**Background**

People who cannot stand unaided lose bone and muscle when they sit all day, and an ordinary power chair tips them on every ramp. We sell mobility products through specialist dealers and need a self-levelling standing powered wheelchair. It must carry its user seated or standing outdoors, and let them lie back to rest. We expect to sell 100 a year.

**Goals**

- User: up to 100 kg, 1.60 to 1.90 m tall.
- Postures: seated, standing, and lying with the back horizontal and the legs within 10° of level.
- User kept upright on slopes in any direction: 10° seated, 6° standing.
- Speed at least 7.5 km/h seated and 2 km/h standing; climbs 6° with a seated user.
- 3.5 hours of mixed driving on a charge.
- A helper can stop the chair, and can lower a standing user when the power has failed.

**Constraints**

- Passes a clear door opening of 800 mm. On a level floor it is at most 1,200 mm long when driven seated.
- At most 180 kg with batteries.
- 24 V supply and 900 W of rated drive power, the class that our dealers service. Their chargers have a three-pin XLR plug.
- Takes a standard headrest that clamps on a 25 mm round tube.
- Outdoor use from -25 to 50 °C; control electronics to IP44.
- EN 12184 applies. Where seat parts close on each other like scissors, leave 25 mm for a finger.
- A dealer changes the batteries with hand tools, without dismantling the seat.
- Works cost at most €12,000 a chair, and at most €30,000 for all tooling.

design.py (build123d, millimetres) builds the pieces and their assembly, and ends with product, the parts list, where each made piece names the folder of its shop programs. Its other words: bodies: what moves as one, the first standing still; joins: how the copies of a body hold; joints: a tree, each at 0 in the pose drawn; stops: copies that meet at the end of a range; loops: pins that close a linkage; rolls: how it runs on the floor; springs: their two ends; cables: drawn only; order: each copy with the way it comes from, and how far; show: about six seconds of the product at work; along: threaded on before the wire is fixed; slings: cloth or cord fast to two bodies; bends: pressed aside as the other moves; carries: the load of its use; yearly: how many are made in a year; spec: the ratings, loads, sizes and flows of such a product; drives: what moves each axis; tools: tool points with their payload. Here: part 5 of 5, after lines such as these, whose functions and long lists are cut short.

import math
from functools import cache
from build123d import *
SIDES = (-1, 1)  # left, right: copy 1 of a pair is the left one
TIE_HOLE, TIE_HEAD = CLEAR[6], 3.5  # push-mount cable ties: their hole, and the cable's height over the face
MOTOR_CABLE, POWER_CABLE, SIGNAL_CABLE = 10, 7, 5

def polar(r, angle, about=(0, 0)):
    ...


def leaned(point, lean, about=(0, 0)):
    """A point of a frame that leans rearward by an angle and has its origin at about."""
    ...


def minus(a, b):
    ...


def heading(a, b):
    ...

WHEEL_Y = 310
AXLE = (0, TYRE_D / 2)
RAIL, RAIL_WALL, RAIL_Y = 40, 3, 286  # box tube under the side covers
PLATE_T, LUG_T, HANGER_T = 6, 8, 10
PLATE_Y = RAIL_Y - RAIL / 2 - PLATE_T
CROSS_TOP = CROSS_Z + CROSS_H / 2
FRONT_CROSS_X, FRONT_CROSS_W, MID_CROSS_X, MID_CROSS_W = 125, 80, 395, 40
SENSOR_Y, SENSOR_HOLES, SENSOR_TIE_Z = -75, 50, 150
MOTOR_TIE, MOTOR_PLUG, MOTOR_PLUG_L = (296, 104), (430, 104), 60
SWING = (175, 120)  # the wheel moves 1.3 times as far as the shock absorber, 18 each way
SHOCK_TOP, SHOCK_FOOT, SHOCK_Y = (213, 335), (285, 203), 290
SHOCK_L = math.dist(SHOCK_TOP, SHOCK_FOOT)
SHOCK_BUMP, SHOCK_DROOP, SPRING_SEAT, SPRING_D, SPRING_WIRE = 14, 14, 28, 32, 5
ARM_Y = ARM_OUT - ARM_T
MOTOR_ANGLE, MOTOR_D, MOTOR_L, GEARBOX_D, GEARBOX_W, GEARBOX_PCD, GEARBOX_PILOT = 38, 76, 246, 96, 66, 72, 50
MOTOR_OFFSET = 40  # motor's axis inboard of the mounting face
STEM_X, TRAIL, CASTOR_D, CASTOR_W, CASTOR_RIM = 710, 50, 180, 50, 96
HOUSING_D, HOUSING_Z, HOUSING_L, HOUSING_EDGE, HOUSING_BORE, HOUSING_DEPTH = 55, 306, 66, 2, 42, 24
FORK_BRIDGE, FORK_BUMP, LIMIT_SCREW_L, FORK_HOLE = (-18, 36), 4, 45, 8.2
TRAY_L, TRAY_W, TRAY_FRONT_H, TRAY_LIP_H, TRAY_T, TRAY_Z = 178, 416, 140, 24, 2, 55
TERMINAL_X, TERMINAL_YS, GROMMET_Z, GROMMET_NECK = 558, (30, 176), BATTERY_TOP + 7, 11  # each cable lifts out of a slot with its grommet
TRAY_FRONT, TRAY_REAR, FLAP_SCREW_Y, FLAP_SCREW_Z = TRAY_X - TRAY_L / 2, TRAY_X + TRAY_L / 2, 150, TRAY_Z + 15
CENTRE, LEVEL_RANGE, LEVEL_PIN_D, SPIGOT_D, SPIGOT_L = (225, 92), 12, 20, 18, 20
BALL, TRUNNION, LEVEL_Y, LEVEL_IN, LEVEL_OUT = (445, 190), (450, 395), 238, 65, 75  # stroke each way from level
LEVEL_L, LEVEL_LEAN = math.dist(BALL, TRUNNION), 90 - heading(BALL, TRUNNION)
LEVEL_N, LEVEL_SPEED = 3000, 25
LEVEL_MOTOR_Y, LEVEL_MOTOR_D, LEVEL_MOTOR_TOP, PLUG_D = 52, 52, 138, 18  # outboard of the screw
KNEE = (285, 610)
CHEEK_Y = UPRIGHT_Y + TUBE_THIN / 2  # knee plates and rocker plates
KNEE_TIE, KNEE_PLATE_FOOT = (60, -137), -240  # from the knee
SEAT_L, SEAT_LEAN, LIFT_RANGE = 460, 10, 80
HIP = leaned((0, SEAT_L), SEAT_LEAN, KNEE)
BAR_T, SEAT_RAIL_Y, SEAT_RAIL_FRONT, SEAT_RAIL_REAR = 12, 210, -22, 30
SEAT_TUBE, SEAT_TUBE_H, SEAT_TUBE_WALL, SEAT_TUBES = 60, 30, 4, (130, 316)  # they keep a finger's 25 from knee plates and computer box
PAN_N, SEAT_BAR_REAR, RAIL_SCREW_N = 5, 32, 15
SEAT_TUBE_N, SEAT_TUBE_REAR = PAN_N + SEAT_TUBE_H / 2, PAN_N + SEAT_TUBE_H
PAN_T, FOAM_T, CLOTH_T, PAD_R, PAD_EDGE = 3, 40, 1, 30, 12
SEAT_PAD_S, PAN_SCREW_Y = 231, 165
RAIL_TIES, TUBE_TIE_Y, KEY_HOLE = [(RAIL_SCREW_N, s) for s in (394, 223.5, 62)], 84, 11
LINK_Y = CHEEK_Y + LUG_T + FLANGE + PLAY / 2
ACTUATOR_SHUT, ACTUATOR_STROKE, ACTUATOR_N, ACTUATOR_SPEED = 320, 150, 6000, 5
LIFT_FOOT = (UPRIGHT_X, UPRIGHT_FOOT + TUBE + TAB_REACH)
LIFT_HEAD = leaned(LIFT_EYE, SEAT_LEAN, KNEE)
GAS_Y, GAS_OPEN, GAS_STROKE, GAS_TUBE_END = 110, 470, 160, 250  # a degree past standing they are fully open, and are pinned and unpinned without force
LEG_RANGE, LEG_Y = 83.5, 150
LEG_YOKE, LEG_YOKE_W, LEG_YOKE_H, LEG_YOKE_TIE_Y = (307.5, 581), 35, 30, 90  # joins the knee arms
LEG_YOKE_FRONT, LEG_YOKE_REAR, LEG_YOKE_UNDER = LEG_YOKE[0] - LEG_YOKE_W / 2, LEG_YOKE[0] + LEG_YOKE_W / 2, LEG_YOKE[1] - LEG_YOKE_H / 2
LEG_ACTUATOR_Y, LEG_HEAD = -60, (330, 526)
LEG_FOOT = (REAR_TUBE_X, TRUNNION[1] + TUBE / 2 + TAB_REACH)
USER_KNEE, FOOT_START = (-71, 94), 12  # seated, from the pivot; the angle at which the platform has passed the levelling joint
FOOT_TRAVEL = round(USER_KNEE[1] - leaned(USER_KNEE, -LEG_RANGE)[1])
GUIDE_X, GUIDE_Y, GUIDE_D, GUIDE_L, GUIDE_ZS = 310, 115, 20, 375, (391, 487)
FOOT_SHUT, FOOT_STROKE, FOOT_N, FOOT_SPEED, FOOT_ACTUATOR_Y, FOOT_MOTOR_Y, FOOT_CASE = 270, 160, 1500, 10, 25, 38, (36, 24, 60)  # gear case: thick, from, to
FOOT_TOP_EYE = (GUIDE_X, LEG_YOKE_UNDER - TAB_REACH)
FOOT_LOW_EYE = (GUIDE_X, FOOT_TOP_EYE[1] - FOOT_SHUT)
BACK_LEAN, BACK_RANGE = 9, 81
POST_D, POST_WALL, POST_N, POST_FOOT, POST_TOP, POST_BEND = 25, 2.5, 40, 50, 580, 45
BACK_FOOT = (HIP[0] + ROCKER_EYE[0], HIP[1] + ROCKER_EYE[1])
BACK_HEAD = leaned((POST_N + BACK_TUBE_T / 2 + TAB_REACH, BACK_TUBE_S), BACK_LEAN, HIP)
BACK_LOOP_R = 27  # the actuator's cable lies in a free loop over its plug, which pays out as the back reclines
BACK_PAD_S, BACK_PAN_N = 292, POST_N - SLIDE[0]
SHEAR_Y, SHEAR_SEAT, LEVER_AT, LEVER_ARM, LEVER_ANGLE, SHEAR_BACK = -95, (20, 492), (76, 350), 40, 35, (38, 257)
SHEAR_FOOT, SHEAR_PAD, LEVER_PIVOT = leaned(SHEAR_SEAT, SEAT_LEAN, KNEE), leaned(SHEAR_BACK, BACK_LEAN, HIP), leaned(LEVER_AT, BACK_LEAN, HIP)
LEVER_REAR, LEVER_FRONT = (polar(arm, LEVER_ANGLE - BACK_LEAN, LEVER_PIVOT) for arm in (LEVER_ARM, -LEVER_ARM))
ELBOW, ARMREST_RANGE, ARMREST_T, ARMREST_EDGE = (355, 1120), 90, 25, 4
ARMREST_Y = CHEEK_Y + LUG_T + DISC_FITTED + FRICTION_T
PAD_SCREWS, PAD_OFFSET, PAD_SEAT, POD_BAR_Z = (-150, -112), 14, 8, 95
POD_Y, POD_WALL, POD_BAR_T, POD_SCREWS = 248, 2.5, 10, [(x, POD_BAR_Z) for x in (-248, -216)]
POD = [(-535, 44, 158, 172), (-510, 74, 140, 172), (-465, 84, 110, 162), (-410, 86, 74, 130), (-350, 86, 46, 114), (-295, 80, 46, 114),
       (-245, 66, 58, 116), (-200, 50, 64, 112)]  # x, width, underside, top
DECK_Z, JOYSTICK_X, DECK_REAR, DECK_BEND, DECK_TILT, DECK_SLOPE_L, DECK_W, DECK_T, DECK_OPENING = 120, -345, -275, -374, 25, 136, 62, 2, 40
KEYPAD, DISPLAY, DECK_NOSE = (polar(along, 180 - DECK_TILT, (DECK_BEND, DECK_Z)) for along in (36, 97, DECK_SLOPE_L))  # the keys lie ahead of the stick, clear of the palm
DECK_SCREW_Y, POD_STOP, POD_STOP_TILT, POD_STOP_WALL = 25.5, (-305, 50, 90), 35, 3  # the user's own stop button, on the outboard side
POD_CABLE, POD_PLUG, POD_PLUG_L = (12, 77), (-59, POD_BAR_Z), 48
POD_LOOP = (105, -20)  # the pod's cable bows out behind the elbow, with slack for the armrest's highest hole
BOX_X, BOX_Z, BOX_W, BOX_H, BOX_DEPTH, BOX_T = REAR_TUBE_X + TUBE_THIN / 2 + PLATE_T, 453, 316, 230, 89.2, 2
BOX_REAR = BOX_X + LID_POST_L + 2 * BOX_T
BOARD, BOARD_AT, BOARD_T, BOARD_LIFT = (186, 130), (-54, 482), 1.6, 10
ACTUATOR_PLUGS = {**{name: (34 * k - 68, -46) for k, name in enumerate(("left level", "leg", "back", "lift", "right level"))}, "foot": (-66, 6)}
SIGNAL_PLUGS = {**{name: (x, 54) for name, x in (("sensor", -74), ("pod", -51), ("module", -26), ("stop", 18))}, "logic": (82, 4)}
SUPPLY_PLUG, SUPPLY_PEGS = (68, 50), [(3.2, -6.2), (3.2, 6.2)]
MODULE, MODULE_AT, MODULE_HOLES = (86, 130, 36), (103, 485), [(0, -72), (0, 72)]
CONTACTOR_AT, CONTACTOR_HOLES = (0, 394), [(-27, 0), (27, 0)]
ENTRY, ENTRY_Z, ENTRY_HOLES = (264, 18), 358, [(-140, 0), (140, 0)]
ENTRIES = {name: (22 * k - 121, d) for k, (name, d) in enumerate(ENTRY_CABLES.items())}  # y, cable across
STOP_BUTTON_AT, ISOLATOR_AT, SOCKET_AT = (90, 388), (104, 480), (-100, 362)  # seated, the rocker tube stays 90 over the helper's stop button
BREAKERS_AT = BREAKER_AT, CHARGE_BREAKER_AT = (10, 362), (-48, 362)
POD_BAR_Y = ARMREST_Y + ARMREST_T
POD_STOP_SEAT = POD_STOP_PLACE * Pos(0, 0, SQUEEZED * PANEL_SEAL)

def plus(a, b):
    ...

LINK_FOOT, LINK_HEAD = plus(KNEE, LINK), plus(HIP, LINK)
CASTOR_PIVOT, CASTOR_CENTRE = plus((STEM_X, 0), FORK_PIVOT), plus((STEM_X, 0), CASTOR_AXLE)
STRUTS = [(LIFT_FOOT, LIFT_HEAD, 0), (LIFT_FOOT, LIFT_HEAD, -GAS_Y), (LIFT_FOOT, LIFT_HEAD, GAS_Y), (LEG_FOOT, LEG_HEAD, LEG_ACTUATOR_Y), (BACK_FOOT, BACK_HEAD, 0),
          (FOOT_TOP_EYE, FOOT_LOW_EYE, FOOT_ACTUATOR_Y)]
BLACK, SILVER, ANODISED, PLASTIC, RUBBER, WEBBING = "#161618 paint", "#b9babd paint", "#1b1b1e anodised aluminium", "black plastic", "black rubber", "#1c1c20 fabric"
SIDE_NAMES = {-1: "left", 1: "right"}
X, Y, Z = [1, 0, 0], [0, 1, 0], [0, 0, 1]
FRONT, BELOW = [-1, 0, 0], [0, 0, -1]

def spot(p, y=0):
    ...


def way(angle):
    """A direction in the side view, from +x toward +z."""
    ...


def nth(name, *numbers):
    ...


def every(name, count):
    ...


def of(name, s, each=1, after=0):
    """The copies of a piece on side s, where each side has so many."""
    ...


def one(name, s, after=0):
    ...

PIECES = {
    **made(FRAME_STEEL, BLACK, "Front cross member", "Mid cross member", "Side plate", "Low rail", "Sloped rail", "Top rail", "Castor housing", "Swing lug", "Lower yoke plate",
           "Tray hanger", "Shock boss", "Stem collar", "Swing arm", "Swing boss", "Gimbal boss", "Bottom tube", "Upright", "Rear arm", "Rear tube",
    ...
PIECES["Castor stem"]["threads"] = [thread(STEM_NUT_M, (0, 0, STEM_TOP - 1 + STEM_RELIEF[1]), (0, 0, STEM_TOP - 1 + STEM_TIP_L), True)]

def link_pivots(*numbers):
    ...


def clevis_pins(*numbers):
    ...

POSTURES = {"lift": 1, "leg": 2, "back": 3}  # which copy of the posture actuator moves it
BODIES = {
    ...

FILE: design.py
    "leg support": ["Leg yoke-1", "Leg lug-1", "Tab-5", "Actuator cable tie-3", *nth("Pivot bush", 1, 3), *clevis_pins(8, 11),
                    *(c for name in ("Knee arm", "Guide rod", "Guide rod set screw, thread lock") for c in every(name, 2))],
    "foot carriage": ["Leg bar-1", "Knee tongue-1", "Tongue screw-1", "Tongue nut-1", "Foot platform-1", "Foot mat-1", "Calf panel-1", "Foot lug-1", *clevis_pins(12),
                      *(c for name in ("Leg rail", "Knee bracket", "Knee belt", "Buckle button", "Knee belt screw, thread lock", "Calf pad", "Foot lug screw, thread lock") for c in every(name, 2)),
                      *(c for name in ("Leg bar screw, thread lock", "Guide block", "Guide bush") for c in every(name, 4)),
                      *every("Platform screw, thread lock", 6), *every("Calf screw, thread lock", 6), *every("Guide screw, thread lock", 8)],
    "foot actuator": ["Foot actuator-1"],
    "foot rod": ["Foot rod-1"],

    "seat": ["Seat shear lug-1", "Seat pan-1", "Seat foam-1", "Seat cover-1", "Seat belt-1", *every("Seat rail", 2), *every("Seat side bar", 2), *every("Seat tube", 2), *every("Lift lug", 3),
             *every("Rail screw, thread lock", 16), *every("Seat pan nut", 4), *every("Seat pan screw, thread lock", 4), *every("Anchor screw, thread lock", 6), *every("Anchor washer", 4), *nth("Pivot bush", 2, 4, 6, 8), *link_pivots(5),
             *clevis_pins(2, 4, 6), *nth("Signal cable tie", 3, 4, 5), *every("Actuator cable tie", 2)],
    "hip rocker": ["Rocker tube-1", "Rocker lever-1", *every("Rocker plate", 2), *every("Rocker plug", 2), *nth("Pivot boss", 3, 4), *nth("Pivot pin", 5, 6), *nth("Pivot circlip", 5, 6),
                   *nth("Pivot washer", 5, 6, 7, 8), *link_pivots(3, 4), *clevis_pins(9)],
    "back": ["Back hoop-1", "Back tube-1", "Tab-6", "Lever lug-1", *link_pivots(9), "Chest harness-1", *every("Back lug", 2), *every("Post plug", 2), *nth("Pivot bush", 5, 7), *clevis_pins(10),
             *every("Armrest stay", 4),
             *(c for name in ("Armrest plate", "Armrest pin", "Armrest screw, thread lock", "Armrest disc spring", "Friction washer", "Armrest washer", "Stop screw, thread lock") for c in every(name, 2))],
    "back pad": ["Back pan-1", "Back shear lug-1", "Back foam-1", "Back cover-1", *every("Slide half", 8), *every("Back pan nut", 8), *every("Slide screw, nylon patch", 8), *link_pivots(8)],
    "shear rod": ["Shear rod-1", *nth("Link bush", 5, 6)],
    "shear lever": ["Shear lever-1", "Link bush-9", *link_pivots(6, 7)],
    "shear link": ["Shear link-1", *nth("Link bush", 7, 8)],
    **{f"{name} actuator": nth("Posture actuator", k) for name, k in POSTURES.items()},
    **{f"{name} rod": nth("Actuator rod", k) for name, k in POSTURES.items()},
}


def join(how, base, *others):
    return [[other, base, how] for other in others]


def side_joins(s):
    here = lambda name, after=0: one(name, s, after)
    return [
        *join("weld", here("Side plate"), "Front cross member-1", "Mid cross member-1", here("Low rail"), here("Sloped rail"), of("Shock boss", s, 2)[0]),
        *join("weld", here("Sloped rail"), here("Low rail"), here("Top rail")),
        *join("weld", here("Top rail"), here("Castor housing")),
        *join("weld", "Front cross member-1", here("Swing lug"), here("Lower yoke plate")),
        *join("weld", "Mid cross member-1", here("Tray hanger")),
        *join("weld", here("Swing arm"), here("Swing boss"), of("Shock boss", s, 2)[1]),
        *join("weld", here("Fork bridge"), *of("Fork cheek", s, 2)),
        *join("weld", here("Upright"), "Bottom tube-1", here("Rear arm"), here("Knee plate")),
        *join("weld", here("Rear arm"), "Rear tube-1", here("Gimbal boss")),
        *join("weld", "Bottom tube-1", here("Nose plate")),
        *join("weld", "Rear tube-1", here("Box strap")),
        *join("weld", here("Knee plate"), here("Pivot boss")),
        *join("weld", here("Seat side bar"), *every("Seat tube", 2)),
        *join("weld", here("Rocker plate"), "Rocker tube-1", here("Pivot boss", 2)),
        *join("weld", "Back hoop-1", here("Back lug"), *of("Armrest stay", s, 2)),
        *join("weld", here("Armrest plate"), *of("Armrest stay", s, 2)),
        *join("weld", "Leg yoke-1", here("Knee arm")),
        *join("press", here("Low rail"), here("Rail plug")),
        *join("press", here("Swing boss"), *of("Swing bush", s, 2)),
        *join("press", here("Drive rim"), here("Hub cap")),
        *join("snap", f"{SIDE_NAMES[s].title()} fender-1", here("Fender well nut")),
        *join("press", here("Castor housing"), *of("Stem bearing outer ring", s, 2), *of("Stem seal", s, 2)),
        *join("press", here("Castor crown"), here("Castor stem"), *of("Fork bush", s, 2)),
        *join("press", here("Castor hub"), *of("Wheel bearing outer ring", s, 2)),
        *join("press", here("Lower yoke plate"), here("Pitch bush")),
        *join("press", "Cross block-1", here("Roll bush")),
        *join("press", here("Gimbal boss"), *of("Gimbal bush", s, 2)),
        *join("press", here("Gimbal"), here("Gimbal pin"), *of("Trunnion bush", s, 2)),
        *([plug, tube, "press"] for plug, tube in zip(of("Tube plug", s, 4), (here("Upright"), here("Upright"), here("Rear arm"), "Rear tube-1"))),
        *join("press", here("Knee arm"), of("Pivot bush", s, 2)[0]),
        *([liner, block, "press"] for liner, block in zip(of("Guide bush", s, 2), of("Guide block", s, 2))),
        *join("press", here("Seat rail"), of("Pivot bush", s, 2)[1], of("Pivot bush", s, 2, 4)[1]),
        *join("press", here("Back lug"), of("Pivot bush", s, 2, 4)[0]),
        *join("press", here("Parallel link"), here("Link bush"), here("Link bush", 2)),
        *join("press", f"{SIDE_NAMES[s].title()} armrest bracket-1", here("Armrest bush")),
        *join("press", "Back hoop-1", here("Post plug")),
        *join("press", "Rocker tube-1", here("Rocker plug")),
        *join("snap", "Battery tray-1", here("Grommet")),
        *join("snap", "Front cross member-1", here("Levelling buffer")),
        *join("press", here("Side plate"), here("Motor cable tie"), here("Motor connector")),
        *join("press", of("Terminal washer", s, 2)[1], here("Terminal boot")),
        *join("press", of("Terminal washer", s, 2)[0], "Fuse boot-1"),
        *join("glue", f"{SIDE_NAMES[s].title()} side cover-1", here("Cover stud")),
        *join("snap", here("Side plate"), here("Cover grommet")),
        *join("snap", here("Cover grommet"), here("Cover stud")),
    ]


JOINS = [
    *side_joins(-1), *side_joins(1),
    *join("weld", "Bottom tube-1", *nth("Tab", 1, 2, 3)), *join("weld", "Rear tube-1", "Tab-4"), *join("weld", "Seat tube-1", *every("Lift lug", 3)),
    *join("weld", "Leg yoke-1", "Tab-5", "Leg lug-1"), *join("weld", "Computer lid-1", "Stop guard-1"),
    *join("weld", "Leg bar-1", "Knee tongue-1"), *join("weld", "Back tube-1", "Tab-6", "Lever lug-1", "Back hoop-1"), *join("weld", "Seat tube-2", "Seat shear lug-1"),
    *join("weld", "Rocker tube-1", "Rocker lever-1"), *join("weld", "Back pan-1", "Back shear lug-1"),
    *join("press", "Battery tray-1", *every("Tray nut", 2), *every("Flap nut", 2)),
    *join("press", "Shear rod-1", *nth("Link bush", 5, 6)), *join("press", "Shear link-1", *nth("Link bush", 7, 8)), *join("press", "Shear lever-1", "Link bush-9"),
    *([tie, host, "press"] for tie, host in zip(every("Signal cable tie", 5) + ["Pod connector-1"] + every("Actuator cable tie", 3),
                                                ["Battery tray-1", "Knee plate-2", *3 * ["Seat rail-2"], "Pod bar-1", *every("Seat tube", 2), "Leg yoke-1"])),
    *join("press", "Seat pan-1", *every("Seat pan nut", 4)), *join("press", "Back pan-1", *every("Back pan nut", 8)),
    *join("press", "Computer box-1", *every("Box nut", 10), *every("Board standoff", 6)),
    *join("glue", "Computer box-1", "Thermal pad-1", *every("Corner seal", 4)), *join("glue", "Computer lid-1", "Lid gasket-1"),
    *join("glue", "Foot platform-1", "Foot mat-1"), *join("glue", "Calf panel-1", *every("Calf pad", 2)), *join("glue", "Seat pan-1", "Seat foam-1", "Seat cover-1"),
    *join("glue", "Back pan-1", "Back foam-1", "Back cover-1"), *join("glue", "Pod deck-1", "Posture keypad-1", "Display-1"), *join("glue", "Joystick pod-1", "Deck gasket-1"),
    *([clip, clip.replace("circlip", "pin"), "snap"] for clip in (*every("Pivot circlip", 6), *every("Clevis circlip", 2 * len(STRUTS)), "Roll circlip-1")),
]


# ---- joints
def hinge(name, on, moves, where, axis=Y, span=None, **more):
    return {"name": name, "type": "hinge", "on": on, "moves": moves, "at": where, "axis": axis, **({"range": span} if span else {}), **more}


def slide(name, on, moves, where, axis, span, **more):
    return {"name": name, "type": "slide", "on": on, "moves": moves, "at": where, "axis": axis, "range": span, **more}


def loop(a, b, where):
    return {"between": [a, b], "at": where, "axis": Y}


def swung(p, angle, pivot):
    return leaned(minus(p, pivot), angle, pivot)


def strut_spans(foot, head, pivot, angles):
    """While a strut's head swings about a pivot: how far the strut turns, how far it grows, and its shortest lever."""
    heads = [swung(head, angles[0] + (angles[1] - angles[0]) * k / 40, pivot) for k in range(41)]
    turns = [(heading(foot, head) - heading(foot, p) + 180) % 360 - 180 for p in heads]
    grows = [math.dist(foot, p) - math.dist(foot, head) for p in heads]
    lever = min(math.dist(foot, pivot) * abs(math.sin(math.radians(heading(foot, pivot) - heading(foot, p)))) for p in heads)
    return [round(min(turns), 2), round(max(turns), 2)], [round(min(grows), 2), round(max(grows), 2)], lever


def strut_joints(name, on, case, rod, foot, head, y, spans):
    return [hinge(f"{name} eye", on, case, spot(foot, y), Y, spans[0]), slide(f"{name} stroke", case, rod, spot(head, y), way(heading(foot, head)), spans[1])]


def swing_for(shock_length):
    """The swing arm's angle at which the shock absorber is so long."""
    a, b = math.dist(SWING, SHOCK_TOP), math.dist(SWING, SHOCK_FOOT)
    return round(heading(SWING, SHOCK_TOP) - heading(SWING, SHOCK_FOOT) - math.degrees(math.acos((a * a + b * b - shock_length ** 2) / (2 * a * b))), 2)


SWING_RANGE, FORK_RANGE = [swing_for(SHOCK_L + SHOCK_DROOP), swing_for(SHOCK_L - SHOCK_BUMP)], [-FORK_BUMP, 0]
SPANS = {"lift": strut_spans(LIFT_FOOT, LIFT_HEAD, KNEE, (0, LIFT_RANGE)), "leg": strut_spans(LEG_FOOT, LEG_HEAD, KNEE, (0, LEG_RANGE)),
         "back": strut_spans(BACK_FOOT, BACK_HEAD, HIP, (0, BACK_RANGE))}
STANDING = {"pitch": 0, "roll axis": 0, "lift": 0, "back": 0, "leg": 0, "foot": 0}
SEATED = {**STANDING, "lift": LIFT_RANGE}
LEGS_UP = {**SEATED, "leg": LEG_RANGE, "foot": FOOT_TRAVEL}


def held(pose, free):
    """The other driven joints stay where the pose has them."""
    return {name: value for name, value in pose.items() if name != free}


def side_joints(s):
    side = SIDE_NAMES[s]
    return [
        hinge(f"{side} suspension", "chassis", f"{side} swing arm", spot(SWING, s * ARM_Y), Y, SWING_RANGE),
        hinge(f"{side} drive", f"{side} swing arm", f"{side} wheel", spot(AXLE, s * WHEEL_Y)),
        *strut_joints(f"{side} shock", "chassis", f"{side} shock body", f"{side} shock rod", SHOCK_FOOT, SHOCK_TOP, s * SHOCK_Y, strut_spans(SHOCK_FOOT, SHOCK_TOP, SWING, SWING_RANGE)),
        hinge(f"{side} swivel", "chassis", f"{side} castor", spot((STEM_X, HOUSING_Z), s * RAIL_Y), Z),
        hinge(f"{side} fork spring", f"{side} castor", f"{side} fork", spot(CASTOR_PIVOT, s * RAIL_Y), Y, FORK_RANGE),
        hinge(f"{side} castor axle", f"{side} fork", f"{side} castor wheel", spot(CASTOR_CENTRE, s * RAIL_Y)),
        hinge(f"{side} gimbal", "carrier", f"{side} gimbal", spot(TRUNNION, s * LEVEL_Y), Y, [-15, 15]),
        hinge(f"{side} trunnion", f"{side} gimbal", f"{side} levelling actuator", spot(TRUNNION, s * LEVEL_Y), way(-LEVEL_LEAN), [-15, 15]),
        slide(f"{side} levelling stroke", f"{side} levelling actuator", f"{side} levelling rod", spot(BALL, s * LEVEL_Y), way(heading(TRUNNION, BALL)), [-LEVEL_IN, LEVEL_OUT]),
        hinge(f"{side} link", "carrier", f"{side} link", spot(LINK_FOOT, s * LINK_Y), Y, [0, LIFT_RANGE]),
        *strut_joints(f"{side} gas spring", "carrier", f"{side} gas rod", f"{side} gas tube", LIFT_FOOT, LIFT_HEAD, s * GAS_Y, SPANS["lift"]),
        hinge(f"{side} armrest", "back", f"{side} armrest", spot(ELBOW, s * ARMREST_Y), Y, [0, ARMREST_RANGE],
              holds_by=[one("Friction washer", s), f"{side.title()} armrest bracket-1"]),
    ]


# No catch makes the driven joints wait for each other: "after" stands for the controller's interlocks. It allows 12 degrees of levelling in all, in any
# direction, seated and 7 standing. It raises the legs only when seated with the levelling centred, and keeps that centred until they are down. It reclines the back
# only when seated, on less than 3 degrees of slope and after a forward move has trailed the castors, and does not drive until it is up. It stands up only when
# back and legs are home. From FOOT_START on it runs the foot carriage out in step with the legs, by the user's knee, and limits that actuator to 500 N
JOINTS = [
    hinge("pitch", "chassis", "cross block", spot(CENTRE), Y, [-LEVEL_RANGE, LEVEL_RANGE], after=held(SEATED, "pitch")),
    hinge("roll axis", "cross block", "carrier", spot(CENTRE), X, [-LEVEL_RANGE, LEVEL_RANGE], after=held(SEATED, "roll axis")),
    hinge("lift", "carrier", "seat", spot(KNEE), Y, [0, LIFT_RANGE], after=held(STANDING, "lift")),
    hinge("hip", "seat", "hip rocker", spot(HIP), Y, [-LIFT_RANGE, 0]),
    hinge("back", "hip rocker", "back", spot(HIP), Y, [0, BACK_RANGE], after=held(SEATED, "back")),
    hinge("leg", "carrier", "leg support", spot(KNEE), Y, [0, LEG_RANGE], after=held(SEATED, "leg")),
    slide("foot", "leg support", "foot carriage", spot((GUIDE_X, GUIDE_ZS[0])), BELOW, [0, FOOT_TRAVEL], after=held(LEGS_UP, "foot")),
    hinge("shear rod", "seat", "shear rod", spot(SHEAR_FOOT, SHEAR_Y), Y, [-84, 3]),
    hinge("shear lever", "back", "shear lever", spot(LEVER_PIVOT, SHEAR_Y), Y, [-3, 68]),
    hinge("shear link", "shear lever", "shear link", spot(LEVER_FRONT, SHEAR_Y), Y, [-72, 3]),
    slide("back slide", "back", "back pad", spot(leaned((POST_N, BACK_PAD_S), BACK_LEAN, HIP)), way(90 - BACK_LEAN), [-1, 47]),
    *strut_joints("lift", "carrier", "lift rod", "lift actuator", *STRUTS[0], SPANS["lift"]),
    *strut_joints("leg", "carrier", "leg actuator", "leg rod", *STRUTS[3], SPANS["leg"]),
    *strut_joints("back", "hip rocker", "back actuator", "back rod", *STRUTS[4], SPANS["back"]),
    *strut_joints("foot", "leg support", "foot actuator", "foot rod", *STRUTS[5], ([-1, 1], [0, FOOT_TRAVEL])),
    *side_joints(-1), *side_joints(1),
]
LOOPS = [
    loop("foot rod", "foot carriage", spot(FOOT_LOW_EYE, FOOT_ACTUATOR_Y)),
    loop("lift actuator", "seat", spot(LIFT_HEAD)), loop("leg rod", "leg support", spot(LEG_HEAD, LEG_ACTUATOR_Y)), loop("back rod", "back", spot(BACK_HEAD)),
    loop("shear rod", "shear lever", spot(LEVER_REAR, SHEAR_Y)), loop("shear link", "back pad", spot(SHEAR_PAD, SHEAR_Y)),
    *(row for s, side in SIDE_NAMES.items() for row in (
        loop(f"{side} shock rod", f"{side} swing arm", spot(SHOCK_TOP, s * SHOCK_Y)), loop(f"{side} link", "hip rocker", spot(LINK_HEAD, s * LINK_Y)),
        loop(f"{side} gas tube", "seat", spot(LIFT_HEAD, s * GAS_Y)),
        {"between": [f"{side} levelling rod", "chassis"], "type": "ball", "at": spot(BALL, s * LEVEL_Y)})),
]
STOPS = [row for s, side in SIDE_NAMES.items() for row in (
    *({"joint": f"{side} suspension", "at": end, "between": [one("Shock rod", s), one("Shock body", s)]} for end in SWING_RANGE),
    {"joint": f"{side} fork spring", "at": 0, "between": [one("Fork bridge", s), one("Limit screw, thread lock", s)]},
    {"joint": f"{side} fork spring", "at": -FORK_BUMP, "between": [one("Fork bridge", s), one("Castor crown", s)]},
    *({"joint": f"{side} armrest", "at": end, "between": [one("Stop screw, thread lock", s), f"{side.title()} armrest bracket-1"]} for end in (0, ARMREST_RANGE)))]


def drive(joint, by, newtons, speed, lever, **more):
    """An actuator's force and speed, brought to the joint by its shortest lever; elsewhere the joint is stronger and slower."""
    torque = round(newtons * lever / 1000)
    return {"joint": joint, "by": by, "rated": torque, "peak": round(1.2 * torque), "speed": round(math.degrees(speed / lever), 1), "brake": True, **more}


PITCH_LEVER = strut_spans(BALL, TRUNNION, CENTRE, (-LEVEL_RANGE, LEVEL_RANGE))[2]
DRIVES = [
    # Rated, the two climb 7 degrees with the user at 8.7 km/h. That is the chair's rated slope: the drive wheels carry under 40% of its weight, and need a friction
    # of 0.35 there, 0.5 with the castors swung round. The tilt sensor warns beyond it and the controller then drives downhill only; 12 degrees is the seat's levelling range
    *({"joint": f"{side} drive", "by": [one("Drive gearmotor", s), one("Drive shaft", s)], "rated": 29, "peak": 92, "speed": 811, "brake": True} for s, side in SIDE_NAMES.items()),
    # Both levelling actuators work each levelling axis: together for pitch, against each other for roll. Each axis names one of them and has the rating
    # of both, which the two axes share when both are loaded
    drive("pitch", ["Levelling actuator-1", "Levelling rod-1"], 2 * LEVEL_N, LEVEL_SPEED, PITCH_LEVER, **{"with": "roll axis"}),
    drive("roll axis", ["Levelling actuator-2", "Levelling rod-2"], 2 * LEVEL_N, LEVEL_SPEED, LEVEL_Y * math.cos(math.radians(LEVEL_RANGE + LEVEL_LEAN)), **{"with": "pitch"}),
    # The posture actuators have no brake: their worm and lead screw lock themselves. The lift's rating leaves out the two gas springs that help it
    *(drive(name, [f"Posture actuator-{k}", f"Actuator rod-{k}"], ACTUATOR_N, ACTUATOR_SPEED, SPANS[name][2]) for name, k in POSTURES.items()),
    {"joint": "foot", "by": ["Foot actuator-1", "Foot rod-1"], "rated": FOOT_N, "peak": round(1.2 * FOOT_N), "speed": FOOT_SPEED, "brake": True},
]


# ---- order of assembly
def put(copies, direction=None, travel=60, **more):
    copies = [copies] if isinstance(copies, str) else list(copies)
    return {"put": copies, **({"from": direction, "travel": travel} if direction else {}), **more}


def group(name, direction, travel, *steps, **more):
    """Built on the bench, then fitted as one."""
    return [{"group": name, "steps": list(steps)}, put(f"@{name}", direction, travel, **more)]


def both(steps):
    """The same steps on the left and on the right; they are given the side, and the ways outboard and inboard."""
    return [step for s in SIDES for step in steps(s, [0, s, 0], [0, -s, 0])]


def back_of(direction):
    return [-v for v in direction]


SEAT_FRONT, SEAT_UP, BACK_FRONT, BACK_UP = way(180 - SEAT_LEAN), way(90 - SEAT_LEAN), way(180 - BACK_LEAN), way(90 - BACK_LEAN)
DECK_UP, STOP_OUT = way(90 - DECK_TILT), [0, *polar(1, POD_STOP_TILT)]
LEFT, BEHIND_SEAT = [0, -1, 0], [spot(polar(35, -SEAT_LEAN)), [50, 0, -45], [400, 0, 0]]


def pinned(k, *way_out):
    return [put(f"Clevis pin-{k}", path=[[0, -32, 0], *way_out]), put(f"Clevis circlip-{k}", Y, 8)]


def lift_strut(copies, k):
    """Between the bottom tube and the seat, from behind."""
    return [put(copies, path=[[30, 0, 0], [100, 0, 160]]), *pinned(k, [50, 0, 0], [0, 0, 60], [0, -420, 0]), *pinned(k + 1, [300, 0, 0])]


def link_pivot(k, out, inboard):
    return [put(f"Link washer-{k}", out, 10), put(f"Link screw-{k}", path=[[0, 30 * out[1], 0], [80, 0, 0]]), put(f"Link nut-{k}", inboard, 12)]


def chassis_steps(s, out, _):
    return [put(of("Low rail", s), out), put(of("Sloped rail", s), out), put(of("Top rail", s), out), put(of("Castor housing", s), X),
            put(of("Swing lug", s) + of("Lower yoke plate", s) + of("Tray hanger", s), Z, 200), put(of("Shock boss", s, 2)[0], out)]


def castor_steps(s, out, inboard):
    side = SIDE_NAMES[s]
    ends = list(zip(of("Wheel bearing outer ring", s, 2), of("Wheel bearing inner ring", s, 2)))
    races = list(zip(of("Stem bearing outer ring", s, 2), of("Stem bearing inner ring", s, 2)))
    fork = group(f"{side} fork", X, 120, put(of("Fork bridge", s)), put(of("Fork cheek", s, 2)[0], LEFT, 20), put(of("Fork cheek", s, 2)[1], Y, 20))
    wheel = group(f"{side} castor wheel", way(-45), 160, put(of("Castor hub", s) + of("Castor tyre", s)), put(ends[0], LEFT, 20), put(of("Wheel spacer", s), Y), put(ends[1], Y, 20))
    return [
        put(races[0], BELOW, 30), put(races[1], Z, 30), put(of("Stem seal", s, 2)[0], BELOW, 15), put(of("Stem seal", s, 2)[1], Z, 15),
        *group(f"{side} castor", BELOW, 170, put(of("Castor crown", s)), put(of("Fork bush", s, 2)[0], LEFT, 15), put(of("Fork bush", s, 2)[1], Y, 15), put(of("Fork sleeve", s), out, 70),
               put(of("Castor stem", s), BELOW, 180), put(of("Stem collar", s), Z, 160), put(of("Castor elastomer", s), BELOW, 20), *fork, put(of("Limit screw, thread lock", s), BELOW, 50),
               put(of("Fork bolt", s, 2)[0], out, 85), put(of("Fork nut", s, 2)[0], inboard, 15), *wheel, put(of("Axle spacer", s, 2), BELOW, 100),
               put(of("Fork bolt", s, 2)[1], out, 85), put(of("Fork nut", s, 2)[1], inboard, 15)),
        put(of("Stem washer", s), Z, 25), put(of("Stem nut", s), Z, 25),
    ]


def drive_steps(s, out, inboard):
    side = SIDE_NAMES[s]
    return [
        *group(f"{side} swing arm", way(120), 400, put(of("Swing arm", s)), put(of("Swing boss", s), inboard, 20), put(of("Shock boss", s, 2)[1], out, 20),
               put(of("Swing bush", s, 2)[0], inboard, 15), put(of("Swing bush", s, 2)[1], out, 15),
               put(of("Drive gearmotor", s) + of("Brake release lever", s) + of("Drive shaft", s), inboard, 100), put(of("Gearbox screw, thread lock", s, 4), out, 25)),
        put(of("Pivot pin", s), inboard, 85), put(of("Pivot circlip", s), out, 8), put(of("Swing pin set screw, thread lock", s), Z, 18),
        put(of("Shock body", s) + of("Shock rod", s) + of("Shock spring", s), out), put(of("Shock screw, thread lock", s, 2), out, 30),
        put(of("Wheel hub", s), out, 70), put(of("Hub washer", s), out, 25), put(of("Hub nut", s), out, 25),
        put(of("Drive rim", s) + of("Drive tyre", s), out, 100), put(of("Wheel screw, thread lock", s, 5), out, 20), put(of("Hub cap", s), out, 25),
        *group(f"{side} fender", way(125), 300, put(f"{side.title()} fender-1"), put(of("Fender well nut", s), inboard, 15)),
        put(of("Fender washer", s) + of("Thick fender washer", s), BELOW, 80),
        put(of("Fender screw, nylon patch", s, 2) + of("Fender stay screw", s), inboard, 28),
    ]


def carrier_steps(s, out, _):
    return [put(of("Upright", s), out), put(of("Rear arm", s), Z, 200), put(of("Knee plate", s), out), put(of("Pivot boss", s), out), put(of("Gimbal boss", s), out),
            put(of("Nose plate", s), BELOW)]


def levelling_steps(s, out, inboard):
    ways = (way(180 - LEVEL_LEAN), way(-LEVEL_LEAN))
    return [
        *group(f"{SIDE_NAMES[s]} gimbal", out, 100, put(of("Gimbal", s)), *(put(c, back_of(w), 15) for c, w in zip(of("Trunnion bush", s, 2), ways))),
        put(of("Gimbal pin", s), inboard, 75), put(of("Gimbal washer", s), out, 10), put(of("Gimbal screw, thread lock", s), out, 15),
        put(of("Levelling actuator", s) + of("Levelling rod", s) + of("Rod end ball", s), way(90 - LEVEL_LEAN), 400),
        *(put(c, w, 30) for c, w in zip(of("Trunnion screw, thread lock", s, 2), ways)), put(of("Ball sleeve", s), out, 15), put(of("Ball bolt, thread lock", s), out, 65),
    ]


def main_pivot(s, after):
    """Pin, thrust washers and circlip at the knee (after = 0) or the hip (after = 2)."""
    inner, outer = of("Pivot washer", s, 2, 2 * after)
    out, inboard = [0, s, 0], [0, -s, 0]
    return [put(outer, out, 10), put(one("Pivot pin", s, after + 2), out, 85), put(inner, inboard, 10), put(one("Pivot circlip", s, after + 2), inboard, 8)]


def armrest_steps(s, out, inboard):
    side = SIDE_NAMES[s]
    return [put(of("Stop screw, thread lock", s), out, 15), put(of("Armrest disc spring", s), out, 8), put(of("Friction washer", s), out, 8),
            *group(f"{side} armrest", out, 60, put(f"{side.title()} armrest bracket-1"), put(of("Armrest bush", s), inboard, 30), put(of("Arm pad", s), Z, 20),
                   put(of("Pad screw, nylon patch", s, 2), BELOW, 30)),
            put(of("Armrest washer", s), out, 8), put(of("Armrest pin", s), out, 35), put(of("Armrest screw, thread lock", s), out, 45)]


ORDER = [
    put("Front cross member-1"), *both(lambda s, out, _: [put(of("Side plate", s), out)]), put("Mid cross member-1", BELOW), *both(chassis_steps),
    *both(lambda s, _, inboard: [put(of("Rail plug", s), FRONT, 15), put(of("Pitch bush", s), inboard, 15), put(of("Levelling buffer", s), Z, 15), put(of("Motor cable tie", s) + of("Motor connector", s), inboard, 10)]),
    put("Chassis tilt sensor-1", Z, 20), put(every("Sensor screw, nylon patch", 2), Z, 15), *both(castor_steps), *both(drive_steps),

    *group("battery tray", BELOW, 200, put("Battery tray-1"), put(every("Tray nut", 2), BELOW, 10), put(every("Flap nut", 2), FRONT, 10)), put("Signal cable tie-1", FRONT, 10),
    put(every("Tray shim", 2), BELOW, 100), *both(lambda s, _, inboard: [put(of("Tray screw, thread lock", s, 3), inboard, 15)]), put(every("Tie rod, nylon patch", 2), Z, 20),

    *group("levelling joint", Z, 100, put("Cross block-1"), put("Roll bush-1", FRONT, 15), put("Roll bush-2", X, 15), put("Upper yoke-1", Z), put("Roll pin-1", FRONT, 90),
           put("Roll circlip-1", X, 8), put("Roll pin set screw, thread lock-1", BELOW, 12)),
    *both(lambda s, out, _: [put(of("Pitch washer", s), out, 10), put(of("Pitch pin", s), out, 40)]), put(every("Pitch pin set screw, thread lock", 2), BELOW, 15),
    *group("carrier", Z, 500, put("Bottom tube-1"), put(nth("Tab", 1, 2, 3), Z), *both(carrier_steps), put("Rear tube-1", X), put("Tab-4", Z), put(every("Box strap", 2), X),
           *both(lambda s, out, inboard: [put(c, w, 15) for c, w in zip(of("Tube plug", s, 4) + of("Gimbal bush", s, 2), (Z, BELOW, FRONT, out, inboard, out))]),
           *both(lambda s, out, _: [put(of("Knee plate screw, nylon patch", s, 3), out, 10)])),
    put(every("Yoke shim", 2), path=[[0, 0, 26], [-200, 0, 40]]), put(every("Yoke bolt", 2), LEFT, 85), put(every("Yoke nut", 2), path=[[0, 25, 0], [0, 0, 40], [-200, 0, 100]]), *both(levelling_steps),

    *group("leg support", way(160), 500, put("Leg yoke-1"), put("Tab-5", BELOW), put("Leg lug-1", FRONT),
           *both(lambda s, out, _: [put(of("Knee arm", s), out), put(of("Pivot bush", s, 2)[0], out, 15)]),
           put(every("Guide rod", 2), BELOW, 35), put(every("Guide rod set screw, thread lock", 2), FRONT, 15), put("Actuator cable tie-3", X, 10),
           *group("foot carriage", BELOW, 340, put("Leg bar-1"), put("Knee tongue-1", FRONT),
                  *both(lambda s, out, _: [put(of("Leg rail", s), out), put(of("Knee bracket", s), out), put(of("Leg bar screw, thread lock", s, 2), out, 35)]),
                  put("Foot platform-1", BELOW), put("Calf panel-1", FRONT),
                  *both(lambda s, out, inboard: [put(of("Platform screw, thread lock", s, 3), inboard, 20), put(of("Calf screw, thread lock", s, 3), out, 30)]),
                  *(step for k in range(1, 5) for step in group(f"guide {k}", X, 60, put(f"Guide block-{k}"), put(f"Guide bush-{k}", Z, 15))),
                  put(every("Guide screw, thread lock", 8), X, 40), put("Foot lug-1", X), put(every("Foot lug screw, thread lock", 2), FRONT, 25),
                  put("Foot mat-1", Z, 20), put(every("Calf pad", 2), FRONT),
                  put(every("Knee belt", 2) + every("Buckle button", 2), FRONT, 80), *both(lambda s, out, _: [put(of("Knee belt screw, thread lock", s), out, 15)]),
                  put("Tongue screw-1", LEFT, 25), put("Tongue nut-1", Y, 15)),
           put(["Foot actuator-1", "Foot rod-1"], X), *pinned(11, [60, 0, 0]), *pinned(12, [60, 0, 0])),
    *group("seat", SEAT_UP, 120, put("Seat side bar-1"), put(every("Seat tube", 2), Y), put("Seat side bar-2", Y), put(every("Lift lug", 3), back_of(SEAT_FRONT)), put("Seat shear lug-1", SEAT_UP),
           *both(lambda s, out, inboard: [put(of("Seat rail", s), out), put([of("Pivot bush", s, 2, after)[1] for after in (0, 4)], inboard, 15),
                                          put(of("Rail screw, thread lock", s, 8), out, 25)])),
    *main_pivot(-1, 0), *main_pivot(1, 0),
    *group("hip rocker", back_of(SEAT_FRONT), 150, put("Rocker tube-1"), put("Rocker lever-1", Y, 230),
           *both(lambda s, out, _: [put(of("Rocker plate", s), out, 20), put(one("Pivot boss", s, 2), out)])),
    *group("back", BACK_UP, 200, put("Back hoop-1"), put("Back tube-1", back_of(BACK_UP), 400), put(["Tab-6", "Lever lug-1"], back_of(BACK_FRONT)),
           *both(lambda s, out, inboard: [put(of("Back lug", s), inboard), put(of("Armrest stay", s, 2), out, 20), put(of("Armrest plate", s), out, 20)]), put(every("Post plug", 2), back_of(BACK_UP), 15),
           *both(lambda s, out, _: [put(of("Pivot bush", s, 2, 4)[0], out, 15)])),
    *main_pivot(-1, 2), *main_pivot(1, 2),
    *both(lambda s, out, inboard: [*group(f"{SIDE_NAMES[s]} link", X, 100, put(of("Parallel link", s)), put([one("Link bush", s), one("Link bush", s, 2)], inboard, 15),
                                          put(of("Parallel link screw, nylon patch", s), out, 12)),
                                   *link_pivot(1 + (s > 0), out, inboard), *link_pivot(3 + (s > 0), out, inboard), put(of("Rocker plug", s), out, 15)]),
    # The gas springs go in fully open, while the seat can still be swung a degree past standing; the lift actuator then draws it back
    *both(lambda s, *_: lift_strut(of("Gas spring tube", s) + of("Gas spring rod", s), 4 + s)), *lift_strut(["Posture actuator-1", "Actuator rod-1"], 1),
    put(["Posture actuator-2", "Actuator rod-2"], turn={"at": spot(LEG_FOOT), "axis": Y, "angle": -15}, path=[[0, 0, 40], [0, -17, 0], [24, 0, 10], [0, 0, 120], [400, 0, 0]]),
    *pinned(7, [0, 0, 300]), *pinned(8, [0, 0, 22], [0, 26, 0], [60, 0, 20], [350, 0, 100]),
    put(["Posture actuator-3", "Actuator rod-3"], X, 100), *pinned(9, [150, 0, 0]), *pinned(10, [150, 0, 0]),
    put(nth("Slide half", 1, 2, 3, 4), BACK_FRONT, 30),
    *group("back pad", BACK_FRONT, 100, put("Back pan-1"), put("Back shear lug-1", back_of(BACK_FRONT)), put(every("Back pan nut", 8), BACK_FRONT, 10), put("Back foam-1", BACK_FRONT),
           put("Back cover-1", BACK_FRONT)),
    put(nth("Slide half", 5, 6, 7, 8), back_of(BACK_FRONT), 30), put(every("Slide screw, nylon patch", 8), back_of(BACK_FRONT), 50),
    *group("shear lever", LEFT, 15, put("Shear lever-1"), put("Link bush-9", Y, 15)), *link_pivot(9, LEFT, Y),
    *group("shear rod", LEFT, 15, put("Shear rod-1"), put(nth("Link bush", 5, 6), Y, 15)), *link_pivot(5, LEFT, Y), *link_pivot(6, LEFT, Y),
    *group("shear link", LEFT, 15, put("Shear link-1"), put(nth("Link bush", 7, 8), Y, 15)), *link_pivot(7, LEFT, Y), *link_pivot(8, LEFT, Y),
    put("Chest harness-1", in_place="tied"),  # its shoulder straps go round the hoop and through their slide buckles
    *both(lambda s, _, inboard: [put(of("Anchor washer", s, 2), SEAT_FRONT, 30), put(of("Anchor screw, thread lock", s, 2, 2), inboard, 15)]),
    *group("seat pad", SEAT_FRONT, 60, put("Seat pan-1"), put(every("Seat pan nut", 4), SEAT_FRONT, 10), put("Seat foam-1", SEAT_FRONT), put("Seat cover-1", SEAT_FRONT)),
    put(every("Seat pan screw, thread lock", 4), path=BEHIND_SEAT),
    *both(armrest_steps), put("Pod bar-1", Y, 20), put(every("Pod bar screw, thread lock", 2), Y, 20),
    *group("joystick pod", FRONT, 80, put("Joystick pod-1"), put("Pod gland nut-1", path=[[-66, 0, 0], [-60, -POD_CABLE[0], 0], [0, 0, 80]]), put("Pod gland-1", X, 15),
           put("Pod stop seal-1", STOP_OUT, 10), put("Pod stop button-1", STOP_OUT, 35),
           put("Pod stop nut-1", path=[[-34 * v for v in STOP_OUT], [0, -16, 0], [0, 0, 80]]), put("Deck gasket-1", Z, 15),
           *group("pod deck", Z, 40, put("Pod deck-1"), put("Joystick gasket-1", Z, 10), put("Joystick-1", Z, 40), put(every("Joystick screw", 4), Z, 12), put(["Posture keypad-1", "Display-1"], DECK_UP, 15)),
           put(nth("Deck screw", 1, 2, 3, 4), DECK_UP, 12), put(nth("Deck screw", 5, 6), Z, 12)),
    put(every("Pod screw, nylon patch", 2), Y, 30),
    put("Seat belt-1", SEAT_FRONT, 100), *both(lambda s, out, _: [put(of("Anchor screw, thread lock", s), out, 15)]),
    put([*nth("Signal cable tie", 2, 3, 4, 5), "Pod connector-1"], Y, 10), put(every("Actuator cable tie", 2), path=BEHIND_SEAT),

    *group("computer box", X, 80, put("Computer box-1"), put(every("Box nut", 10) + every("Board standoff", 6), FRONT, 20)),
    put(every("Box screw seal", 4), X, 100), put(every("Box screw, thread lock", 4), X, 100), put(["Thermal pad-1", *every("Corner seal", 4), *every("Lid post, thread lock", 4)], X, 100),
    put(["Drive power module-1", "Main contactor-1", "Cable entry-1", "Control board-1"], X, 100),
    put(every("Unit screw, nylon patch", 6) + every("Board screw, nylon patch", 6), X, 100),
    *group("computer lid", X, 80, put("Computer lid-1"), put("Stop guard-1", X), put("Lid gasket-1", FRONT), put([*every("Stop button seal", 2), "Socket seal-1", *every("Breaker seal", 2)], X, 10),
           put(["Emergency stop button-1", "Battery isolator-1", "Charging socket-1"], X), put(["Circuit breaker-1", "Charge breaker-1"], FRONT),
           put([*every("Stop button nut", 2), "Socket nut-1"], FRONT), put(every("Breaker nut", 2), X, 20)),
    put(every("Lid screw seal", 4), X, 8), put(every("Box lid screw, nylon patch", 4), X, 15), put("Box roof-1", Z, 40), put(every("Roof screw, nylon patch", 2), FRONT, 10),
    *both(lambda s, out, inboard: [put(of("Cover grommet", s) + of("Long cover post, thread lock", s) + of("Cover post, thread lock", s, 2), out, 15),
                                   *group(f"{SIDE_NAMES[s]} side cover", out, 60, put(f"{SIDE_NAMES[s].title()} side cover-1"), put(of("Cover stud", s), inboard, 40)),
                                   put(of("Cover screw, nylon patch", s, 3), out, 15)]),

    # The batteries go in last, from behind, as they do when they are changed
    put(every("Battery", 2), path=[[0, 0, TRAY_LIP_H], [360, 0, 0]]), put("Hold-down plate-1", path=[[0, 0, 25], [360, 0, 0]]), put(every("Hold-down post", 2), Z, 20),
    put(["Main fuse-1", *every("Cable lug", 2), *every("Grommet", 2)], Z, 25), put(every("Terminal washer", 4), Z, 10), put(every("Terminal screw", 4), Z, 15),
    put(["Fuse boot-1", *every("Terminal boot", 2)], Z, 20),
    put("Battery lid-1", path=[[0, 0, 66], [400, 0, 0]]), put(every("Lid screw, nylon patch", 2), Z, 15), put(every("Flap screw, nylon patch", 2), X, 10),
]


# ---- cables
# Supply: two 12 V 50 Ah batteries in series through the 150 A fuse link; 16 mm2 plus and minus cables run to the computer box, where the isolator parts the plus
#   cable from everything else.
# Drive rail, 24 V 120 A: isolator > main contactor > drive power module > each drive motor, its brake and its encoder (motor cables, 2 x 6 mm2 and 6 signal cores,
#   with a connector on each side plate). The module gives full speed only while the lift actuator's seated switch closes its speed-limit input; open, or with a
#   broken core, the chair creeps.
# Actuator rail, 24 V 23 A: main contactor > circuit breaker > control board, whose six bridges feed both levelling actuators with their brakes (fused at 1 A) and
#   encoders, and the lift, leg, foot and back actuators with their potentiometers (actuator cables, 2 x 1.5 mm2 and 5 signal cores, plugged at both ends).
# Logic, 5 V 1 A and 3.3 V 0.2 A: isolator > charge breaker > a plug and 2 A fuse of its own > converters on the control board, behind a switch that the pod's on/off
#   key closes by its own core and the controller then holds; switched off, the chair draws under 0.1 mA. The board carries the carrier's gyroscope. The chassis tilt
#   sensor, the pod (joystick, keypad, display) and the drive power module hang on its switched and fused 24 V CAN plugs.
# Stop: the user's button on the pod and the helper's on the box lie in series, in two channels. Either channel alone drops the contactor, which feeds wheels and
#   actuators alike, and through a gate puts the bridges to sleep, closes the levelling brakes and inhibits the power module. The controller only reads the
#   channels, through resistors. Before each start it tests both, reads the contactor's mirror contact, and waits for the precharge, which passes both buttons too.
#   A bridge that trips closes its own brake. Without power, the lift actuator's hand drive, turned from the right through a flexible shaft, lowers the user.
# Charging, 24 V 8 A: socket > 10 A charge breaker > isolator > batteries; its third pin inhibits driving.
def cable(d, *through, finish=RUBBER):
    return {"d": d, "finish": finish, "through": [[body, list(where), list(Vector(*runs).normalized())] for body, where, runs in through]}


def in_box(*points):
    """Points (from the box's front wall, y, z) with their directions."""
    return [("carrier", (BOX_X + x, y, z), runs) for (x, y, z), runs in points]


def in_pod(*points):
    return [("right armrest", (ELBOW[0] + x, POD_Y + y, ELBOW[1] + z), runs) for (x, y, z), runs in points]


def to_display(y):
    """Up the pod's nose and into the display's back."""
    x, z = DISPLAY
    return [((x + 22, 3 * y, z - 46), way(145)), ((x - 6, y, z - 13), DECK_UP), ((x, y, z), DECK_UP)]


def through_entry(name):
    y = ENTRIES[name][0]
    return in_box(((-22, y, ENTRY_Z), X), ((4, y, ENTRY_Z), X))


def plug_point(p):
    return BOX_T + BOARD_LIFT + BOARD_T + 10, BOARD_AT[0] + p[0], BOARD_AT[1] + p[1]


def to_plug(name, rise=54):
    """Through the entry, up behind the board and into its plug."""
    x, y, z = plug_point({**ACTUATOR_PLUGS, **SIGNAL_PLUGS}[name])
    across = y - ENTRIES[name][0]
    return through_entry(name) + in_box(((rise, y - across / 2, (ENTRY_Z + z) / 2), (0, across, z - ENTRY_Z)), ((x, y, z), FRONT))


def over_tie(d):
    return TIE_HEAD + d / 2


def on_seat(n, along, y, runs):
    return "seat", spot(leaned((n, along), SEAT_LEAN, KNEE), y), runs


def on_case(name, k, along, y, runs):
    """On the axis of a strut's case, seen from the side."""
    foot, head, middle = STRUTS[k]
    return name, spot(polar(along, heading(foot, head), foot), middle + y), runs


MODULE_TOP, CONTACTOR_TOP, SEAT_DOWN = BOX_T + MODULE[2], BOX_T + 36, back_of(SEAT_UP)
LID_DEPTH = BOX_REAR - BOX_X

SWITCH_X = LID_DEPTH - 28
RED = "#a8242c rubber"


def on_side_plate(s, point, along=0):
    return "chassis", spot(plus(point, (along, 0)), s * (PLATE_Y - over_tie(MOTOR_CABLE))), X


def on_pod_bar(along):
    return "right armrest", spot(plus(ELBOW, (POD_PLUG[0] + along, POD_BAR_Z)), POD_BAR_Y + POD_BAR_T + over_tie(SIGNAL_CABLE)), X


def motor_lead(s):
    out = polar(-MOTOR_D / 2 + 3, MOTOR_ANGLE + 90, polar(226, MOTOR_ANGLE, AXLE))
    return cable(MOTOR_CABLE, (f"{SIDE_NAMES[s]} swing arm", spot(out, s * (ARM_Y - MOTOR_OFFSET)), way(MOTOR_ANGLE - 90)), ("chassis", (236, s * 242, 175), (0.15, 0, -1)),
                 on_side_plate(s, MOTOR_TIE), on_side_plate(s, MOTOR_PLUG, -MOTOR_PLUG_L / 2))


def motor_cable(s):
    foot = MODULE_AT[1] - MODULE[1] / 2
    inside = [((48, -40, 366), Y), ((48, 40, 368), Y), ((20, MODULE_AT[0] - 16, foot), Z)] if s < 0 else [((MODULE_TOP - 2, MODULE_AT[0], 390), Z), ((MODULE_TOP - 4, MODULE_AT[0] + 2, foot), Z)]
    return cable(MOTOR_CABLE, on_side_plate(s, MOTOR_PLUG, MOTOR_PLUG_L / 2), ("chassis", (566, s * 242, 135), way(40)), ("chassis", (612, s * 222, 230), (0, -s * 0.4, 1)),
                 ("carrier", (590, s * 128, 325), (0, -s * 0.7, 1)), *through_entry(f"{SIDE_NAMES[s]} motor"), *in_box(*inside))


def level_cable(s):
    side = SIDE_NAMES[s]
    on_motor = lambda x, y, z, runs: (f"{side} levelling actuator", spot(leaned((x, z), LEVEL_LEAN, TRUNNION), s * (LEVEL_Y + y)), runs)
    return cable(POWER_CABLE, on_motor(PLUG_D / 2, LEVEL_MOTOR_Y, LEVEL_MOTOR_TOP + PLUG_D / 2, way(-LEVEL_LEAN)), on_motor(62, 28, 96, (0.2, -s * 0.5, -1)),
                 ("carrier", (552, s * 215, 400), (0.2, -s * 0.3, -1)), ("carrier", (590, s * 160, 354), (0.6, -s, 0)), *to_plug(f"{side} level", 42 if s > 0 else 54))


def back_loop():
    """Out of the back actuator's plug, up and over, and down beside its motor."""
    along, y, r = 173, 46 + PLUG_D / 2, BACK_LOOP_R
    up = way(heading(BACK_FOOT, BACK_HEAD))
    return [on_case("back actuator", 4, *point) for point in (
        (along, y, Y), (along + r, y + r, up), (along + 2 * r, y + 2 * r, Y), (along + r, y + 3 * r, back_of(up)), (100, 112, back_of(up)))]


def battery_cable(s):
    name, out = "plus" if s > 0 else "minus", (0, s, 0)
    inside = ([((62, 62, 400), (0, 0.3, 1)), ((SWITCH_X, ISOLATOR_AT[0], ISOLATOR_AT[1] - 11), Z)] if s > 0 else
              [((36, 0, 352), Y), ((36, 50, 362), (0, 1, 0.6)), ((28, MODULE_AT[0] - 32, MODULE_AT[1] - MODULE[1] / 2), Z)])
    return cable(POWER_CABLE, *(("chassis", (TERMINAL_X, s * y, GROMMET_Z), out) for y in (TERMINAL_YS[1] + 25, TRAY_W / 2 + 3)), ("chassis", (TERMINAL_X, s * 234, GROMMET_Z + 23), Z),
                 ("chassis", (TERMINAL_X - 6, s * 195, 284), back_of(out)), ("carrier", (566, s * 100, 336), (0.5, -s, 0.5)), *through_entry(name), *in_box(*inside),
                 finish=RED if s > 0 else RUBBER)


CABLES = [
    *(run(s) for run in (battery_cable, motor_lead, motor_cable, level_cable) for s in SIDES),
    cable(POWER_CABLE, ("lift actuator", spot(polar(180, heading(LIFT_HEAD, LIFT_FOOT), LIFT_HEAD), 46), way(heading(LIFT_HEAD, LIFT_FOOT))), ("carrier", (480, 64, 378), way(-10)),
          *to_plug("lift")),
    cable(POWER_CABLE, ("leg support", (GUIDE_X, FOOT_ACTUATOR_Y + FOOT_MOTOR_Y, FOOT_TOP_EYE[1] - FOOT_CASE[1] + 10), Z), ("leg support", (329, 68, 556), (0.6, 0.3, 1)),
          *(("leg support", (LEG_YOKE_REAR + over_tie(POWER_CABLE), LEG_YOKE_TIE_Y + along, LEG_YOKE[1]), Y) for along in (0, 20)),
          ("carrier", (385, 140, 452), (1, -0.3, -0.7)), ("carrier", (540, 22, 384), (1, -0.4, -0.3)), *to_plug("foot", 74)),
    cable(POWER_CABLE, on_case("leg actuator", 3, 180, -46, way(heading(LEG_FOOT, LEG_HEAD))), ("carrier", (428, -104, 436), BELOW), ("carrier", (530, -80, 368), way(-20)), *to_plug("leg")),
    cable(POWER_CABLE, *back_loop(), on_seat(20, 440, 92, SEAT_DOWN), on_seat(20, 392, 86, SEAT_DOWN),
          *(on_seat(SEAT_TUBE_REAR + over_tie(POWER_CABLE), along, TUBE_TIE_Y, SEAT_DOWN) for along in (SEAT_TUBES[1] + 22, *SEAT_TUBES[::-1])),
          on_seat(SEAT_TUBE_REAR + over_tie(POWER_CABLE), 95, TUBE_TIE_Y, SEAT_DOWN), ("carrier", (420, 80, 470), (1, -0.4, -0.7)), ("carrier", (520, 4, 410), (1, -0.5, -0.6)),
          *to_plug("back")),
    cable(SIGNAL_CABLE, ("chassis", (MID_CROSS_X, SENSOR_Y, CROSS_TOP + 16), Z), *(("chassis", (TRAY_FRONT - over_tie(SIGNAL_CABLE), SENSOR_Y, z), Z) for z in (SENSOR_TIE_Z, 226)), ("chassis", (442, -72, 258), X),
          ("chassis", (515, -40, 259), X), ("carrier", (570, -33, 345), way(40)), *to_plug("sensor", 64)),
    cable(SIGNAL_CABLE, *in_pod(*((p, back_of(runs)) for p, runs in to_display(2)[::-1]), ((JOYSTICK_X, 4, DECK_Z - 44), X), ((POD_STOP[0], 2, 77), X), ((-262, *POD_CABLE), X),
                     ((POD[-1][0] - 12, *POD_CABLE), X), ((POD[-1][0] + 24, *POD_CABLE), X)), on_pod_bar(-POD_PLUG_L), on_pod_bar(-POD_PLUG_L / 2)),
    cable(SIGNAL_CABLE, on_pod_bar(POD_PLUG_L / 2), ("back", spot(plus(ELBOW, POD_LOOP), POD_BAR_Y + POD_BAR_T + over_tie(SIGNAL_CABLE)), way(-100)),
          *(on_seat(*p, SEAT_RAIL_Y + BAR_T + over_tie(SIGNAL_CABLE), SEAT_DOWN) for p in RAIL_TIES), ("carrier", (KNEE[0] + 6, 235, KNEE[1] - 10), BELOW),
          ("carrier", spot(plus(KNEE, KNEE_TIE), CHEEK_Y + LUG_T + over_tie(SIGNAL_CABLE)), way(-50)), ("carrier", (385, 205, 456), (1, -0.7, 0)),
          ("carrier", (430, 150, 455), (0.8, -1, -0.1)), ("carrier", (530, 52, 410), (1, -0.5, -0.6)), *to_plug("pod", 64)),
    # Inside the pod, keypad and joystick plug into the display, which holds the CAN interface; the stop button's cores pass through it unbroken
    cable(3, *in_pod(((KEYPAD[0], 0, KEYPAD[1]), back_of(DECK_UP)), *to_display(-3))),
    cable(3, *in_pod((tuple((POD_STOP_SEAT * Pos(0, 0, -28)).position), back_of(STOP_OUT)), ((JOYSTICK_X, 10, 68), FRONT), *to_display(4))),
    cable(3, *in_pod(((JOYSTICK_X - 19, 0, DECK_Z - 22), FRONT), *to_display(0))),
    # Inside the computer box
    cable(POWER_CABLE, *in_box(((SWITCH_X, ISOLATOR_AT[0] - 11, ISOLATOR_AT[1]), LEFT), ((76, 30, 440), (0, -0.6, -1)), ((CONTACTOR_TOP, -10, CONTACTOR_AT[1] + 8), FRONT)), finish=RED),
    cable(POWER_CABLE, *in_box(((CONTACTOR_TOP, 10, CONTACTOR_AT[1] + 10), X), ((66, 40, 428), (0, 1, 0.8)), ((MODULE_TOP, 76, 452), FRONT)), finish=RED),
    cable(4, *in_box(((CONTACTOR_TOP, 10, CONTACTOR_AT[1] - 4), X), ((LID_DEPTH - 36, BREAKER_AT[0], BREAKER_AT[1] + 14), X)), finish=RED),
    cable(4, *in_box(((CONTACTOR_TOP, -10, CONTACTOR_AT[1] - 4), X), ((LID_DEPTH - 24, CHARGE_BREAKER_AT[0] + 10, CHARGE_BREAKER_AT[1] + 8), LEFT)), finish=RED),
    cable(3, *in_box(((LID_DEPTH - 12, CHARGE_BREAKER_AT[0] - 4, CHARGE_BREAKER_AT[1] + 18), Z), ((LID_DEPTH - 10, -10, 450), (0, 0.6, 1)), (plug_point(SIGNAL_PLUGS["logic"]), FRONT)), finish=RED),
    cable(4, *in_box(((LID_DEPTH - 20, BREAKER_AT[0] + 12, BREAKER_AT[1] + 10), Z), ((52, 48, 445), Z), ((46, 30, 505), (0, -0.4, 1)), (plug_point(plus(SUPPLY_PLUG, (3, 0))), FRONT)), finish=RED),
    cable(4, *in_box(((MODULE_TOP, 72, 540), X), ((56, 42, 540), LEFT), (plug_point(plus(SUPPLY_PLUG, (-3, 0))), FRONT))),
    cable(4, *in_box(((MODULE_TOP, 72, 525), X), ((74, 0, 528), LEFT), (plug_point(SIGNAL_PLUGS["module"]), FRONT))),
    cable(4, *in_box(((LID_DEPTH - 20, STOP_BUTTON_AT[0], STOP_BUTTON_AT[1] + 11), Z), ((80, 50, 455), (0, -1, 1)), ((62, -10, 515), (-0.3, -1, 0.8)), (plug_point(SIGNAL_PLUGS["stop"]), FRONT))),
    cable(3, *in_box(((CONTACTOR_TOP - 8, 0, CONTACTOR_AT[1] + 18), Z), ((46, -26, 500), (0, -0.3, 1)), (plug_point(plus(SIGNAL_PLUGS["stop"], (-5, 0))), FRONT))),
    cable(SIGNAL_CABLE, *in_box(((LID_DEPTH - 16, SOCKET_AT[0] + 12, SOCKET_AT[1]), Y), ((LID_DEPTH - 16, CHARGE_BREAKER_AT[0] - 10, CHARGE_BREAKER_AT[1]), Y)), finish=RED),
    cable(SIGNAL_CABLE, *in_box(((LID_DEPTH - 16, SOCKET_AT[0], SOCKET_AT[1] + 12), Z), ((LID_DEPTH - 12, -40, 470), (0, 1, 0.6)), ((76, 60, 514), (-0.4, 1, 0)), ((MODULE_TOP, 100, 514), FRONT))),
]


product = {
    "name": "Self-levelling standing power wheelchair",
    "yearly": 100,
    "pieces": PIECES,
    "bodies": BODIES,
    "joins": JOINS,
    "joints": JOINTS,
    "loops": LOOPS,
    "stops": STOPS,
    "springs": [{"copy": one("Shock spring", s), "from": [f"{side} shock body", spot(polar(SPRING_SEAT, heading(SHOCK_FOOT, SHOCK_TOP), SHOCK_FOOT), s * SHOCK_Y)],
                 "to": [f"{side} shock rod", spot(polar(SPRING_SEAT, heading(SHOCK_TOP, SHOCK_FOOT), SHOCK_TOP), s * SHOCK_Y)]} for s, side in SIDE_NAMES.items()],
    "bends": [[one("Castor elastomer", s), one("Fork bridge", s)] for s in SIDES],
    "slings": [["Chest harness-1", "back", "seat"]],
    "rolls": {"along": FRONT, "wheels": [row for s, side in SIDE_NAMES.items() for row in ([f"{side} drive", one("Drive tyre", s)], [f"{side} castor axle", one("Castor tyre", s)])]},
    "drives": DRIVES,
    "tools": [{"on": "Seat cover-1", "at": spot(leaned((PAN_N - PAN_T - FOAM_T, SEAT_PAD_S + 80), SEAT_LEAN, KNEE)), "payload_kg": 100}],
    "cables": CABLES,
    "order": ORDER,
    "show": [{"move": {**pose, **more}, "seconds": seconds} for pose, more, seconds in (
        (STANDING, {"roll": 400}, 1), (STANDING, {"pitch": 7, "roll axis": 5}, 0.6), (STANDING, {}, 0.5), (SEATED, {}, 1.2), (SEATED, {"leg": FOOT_START}, 0.2),
        (LEGS_UP, {"back": BACK_RANGE}, 1), (SEATED, {"leg": FOOT_START}, 0.8), (SEATED, {}, 0.2), (STANDING, {"roll": 0}, 1.2))],
    "carries": [{"on": ["Foot mat-1"], "newtons": 1000}],
    "spec": {"grams": 150000,
             # Watts are the two drive motors' rating, hours are at a mean 270 W, and the IP number is that of the computer box and the pod: the battery tray drains
             "volts": 24, "watts": 900, "run_hours": 3.5, "ip": 44, "celsius": [-25, 50], "use": "vehicle, outdoor"},
}
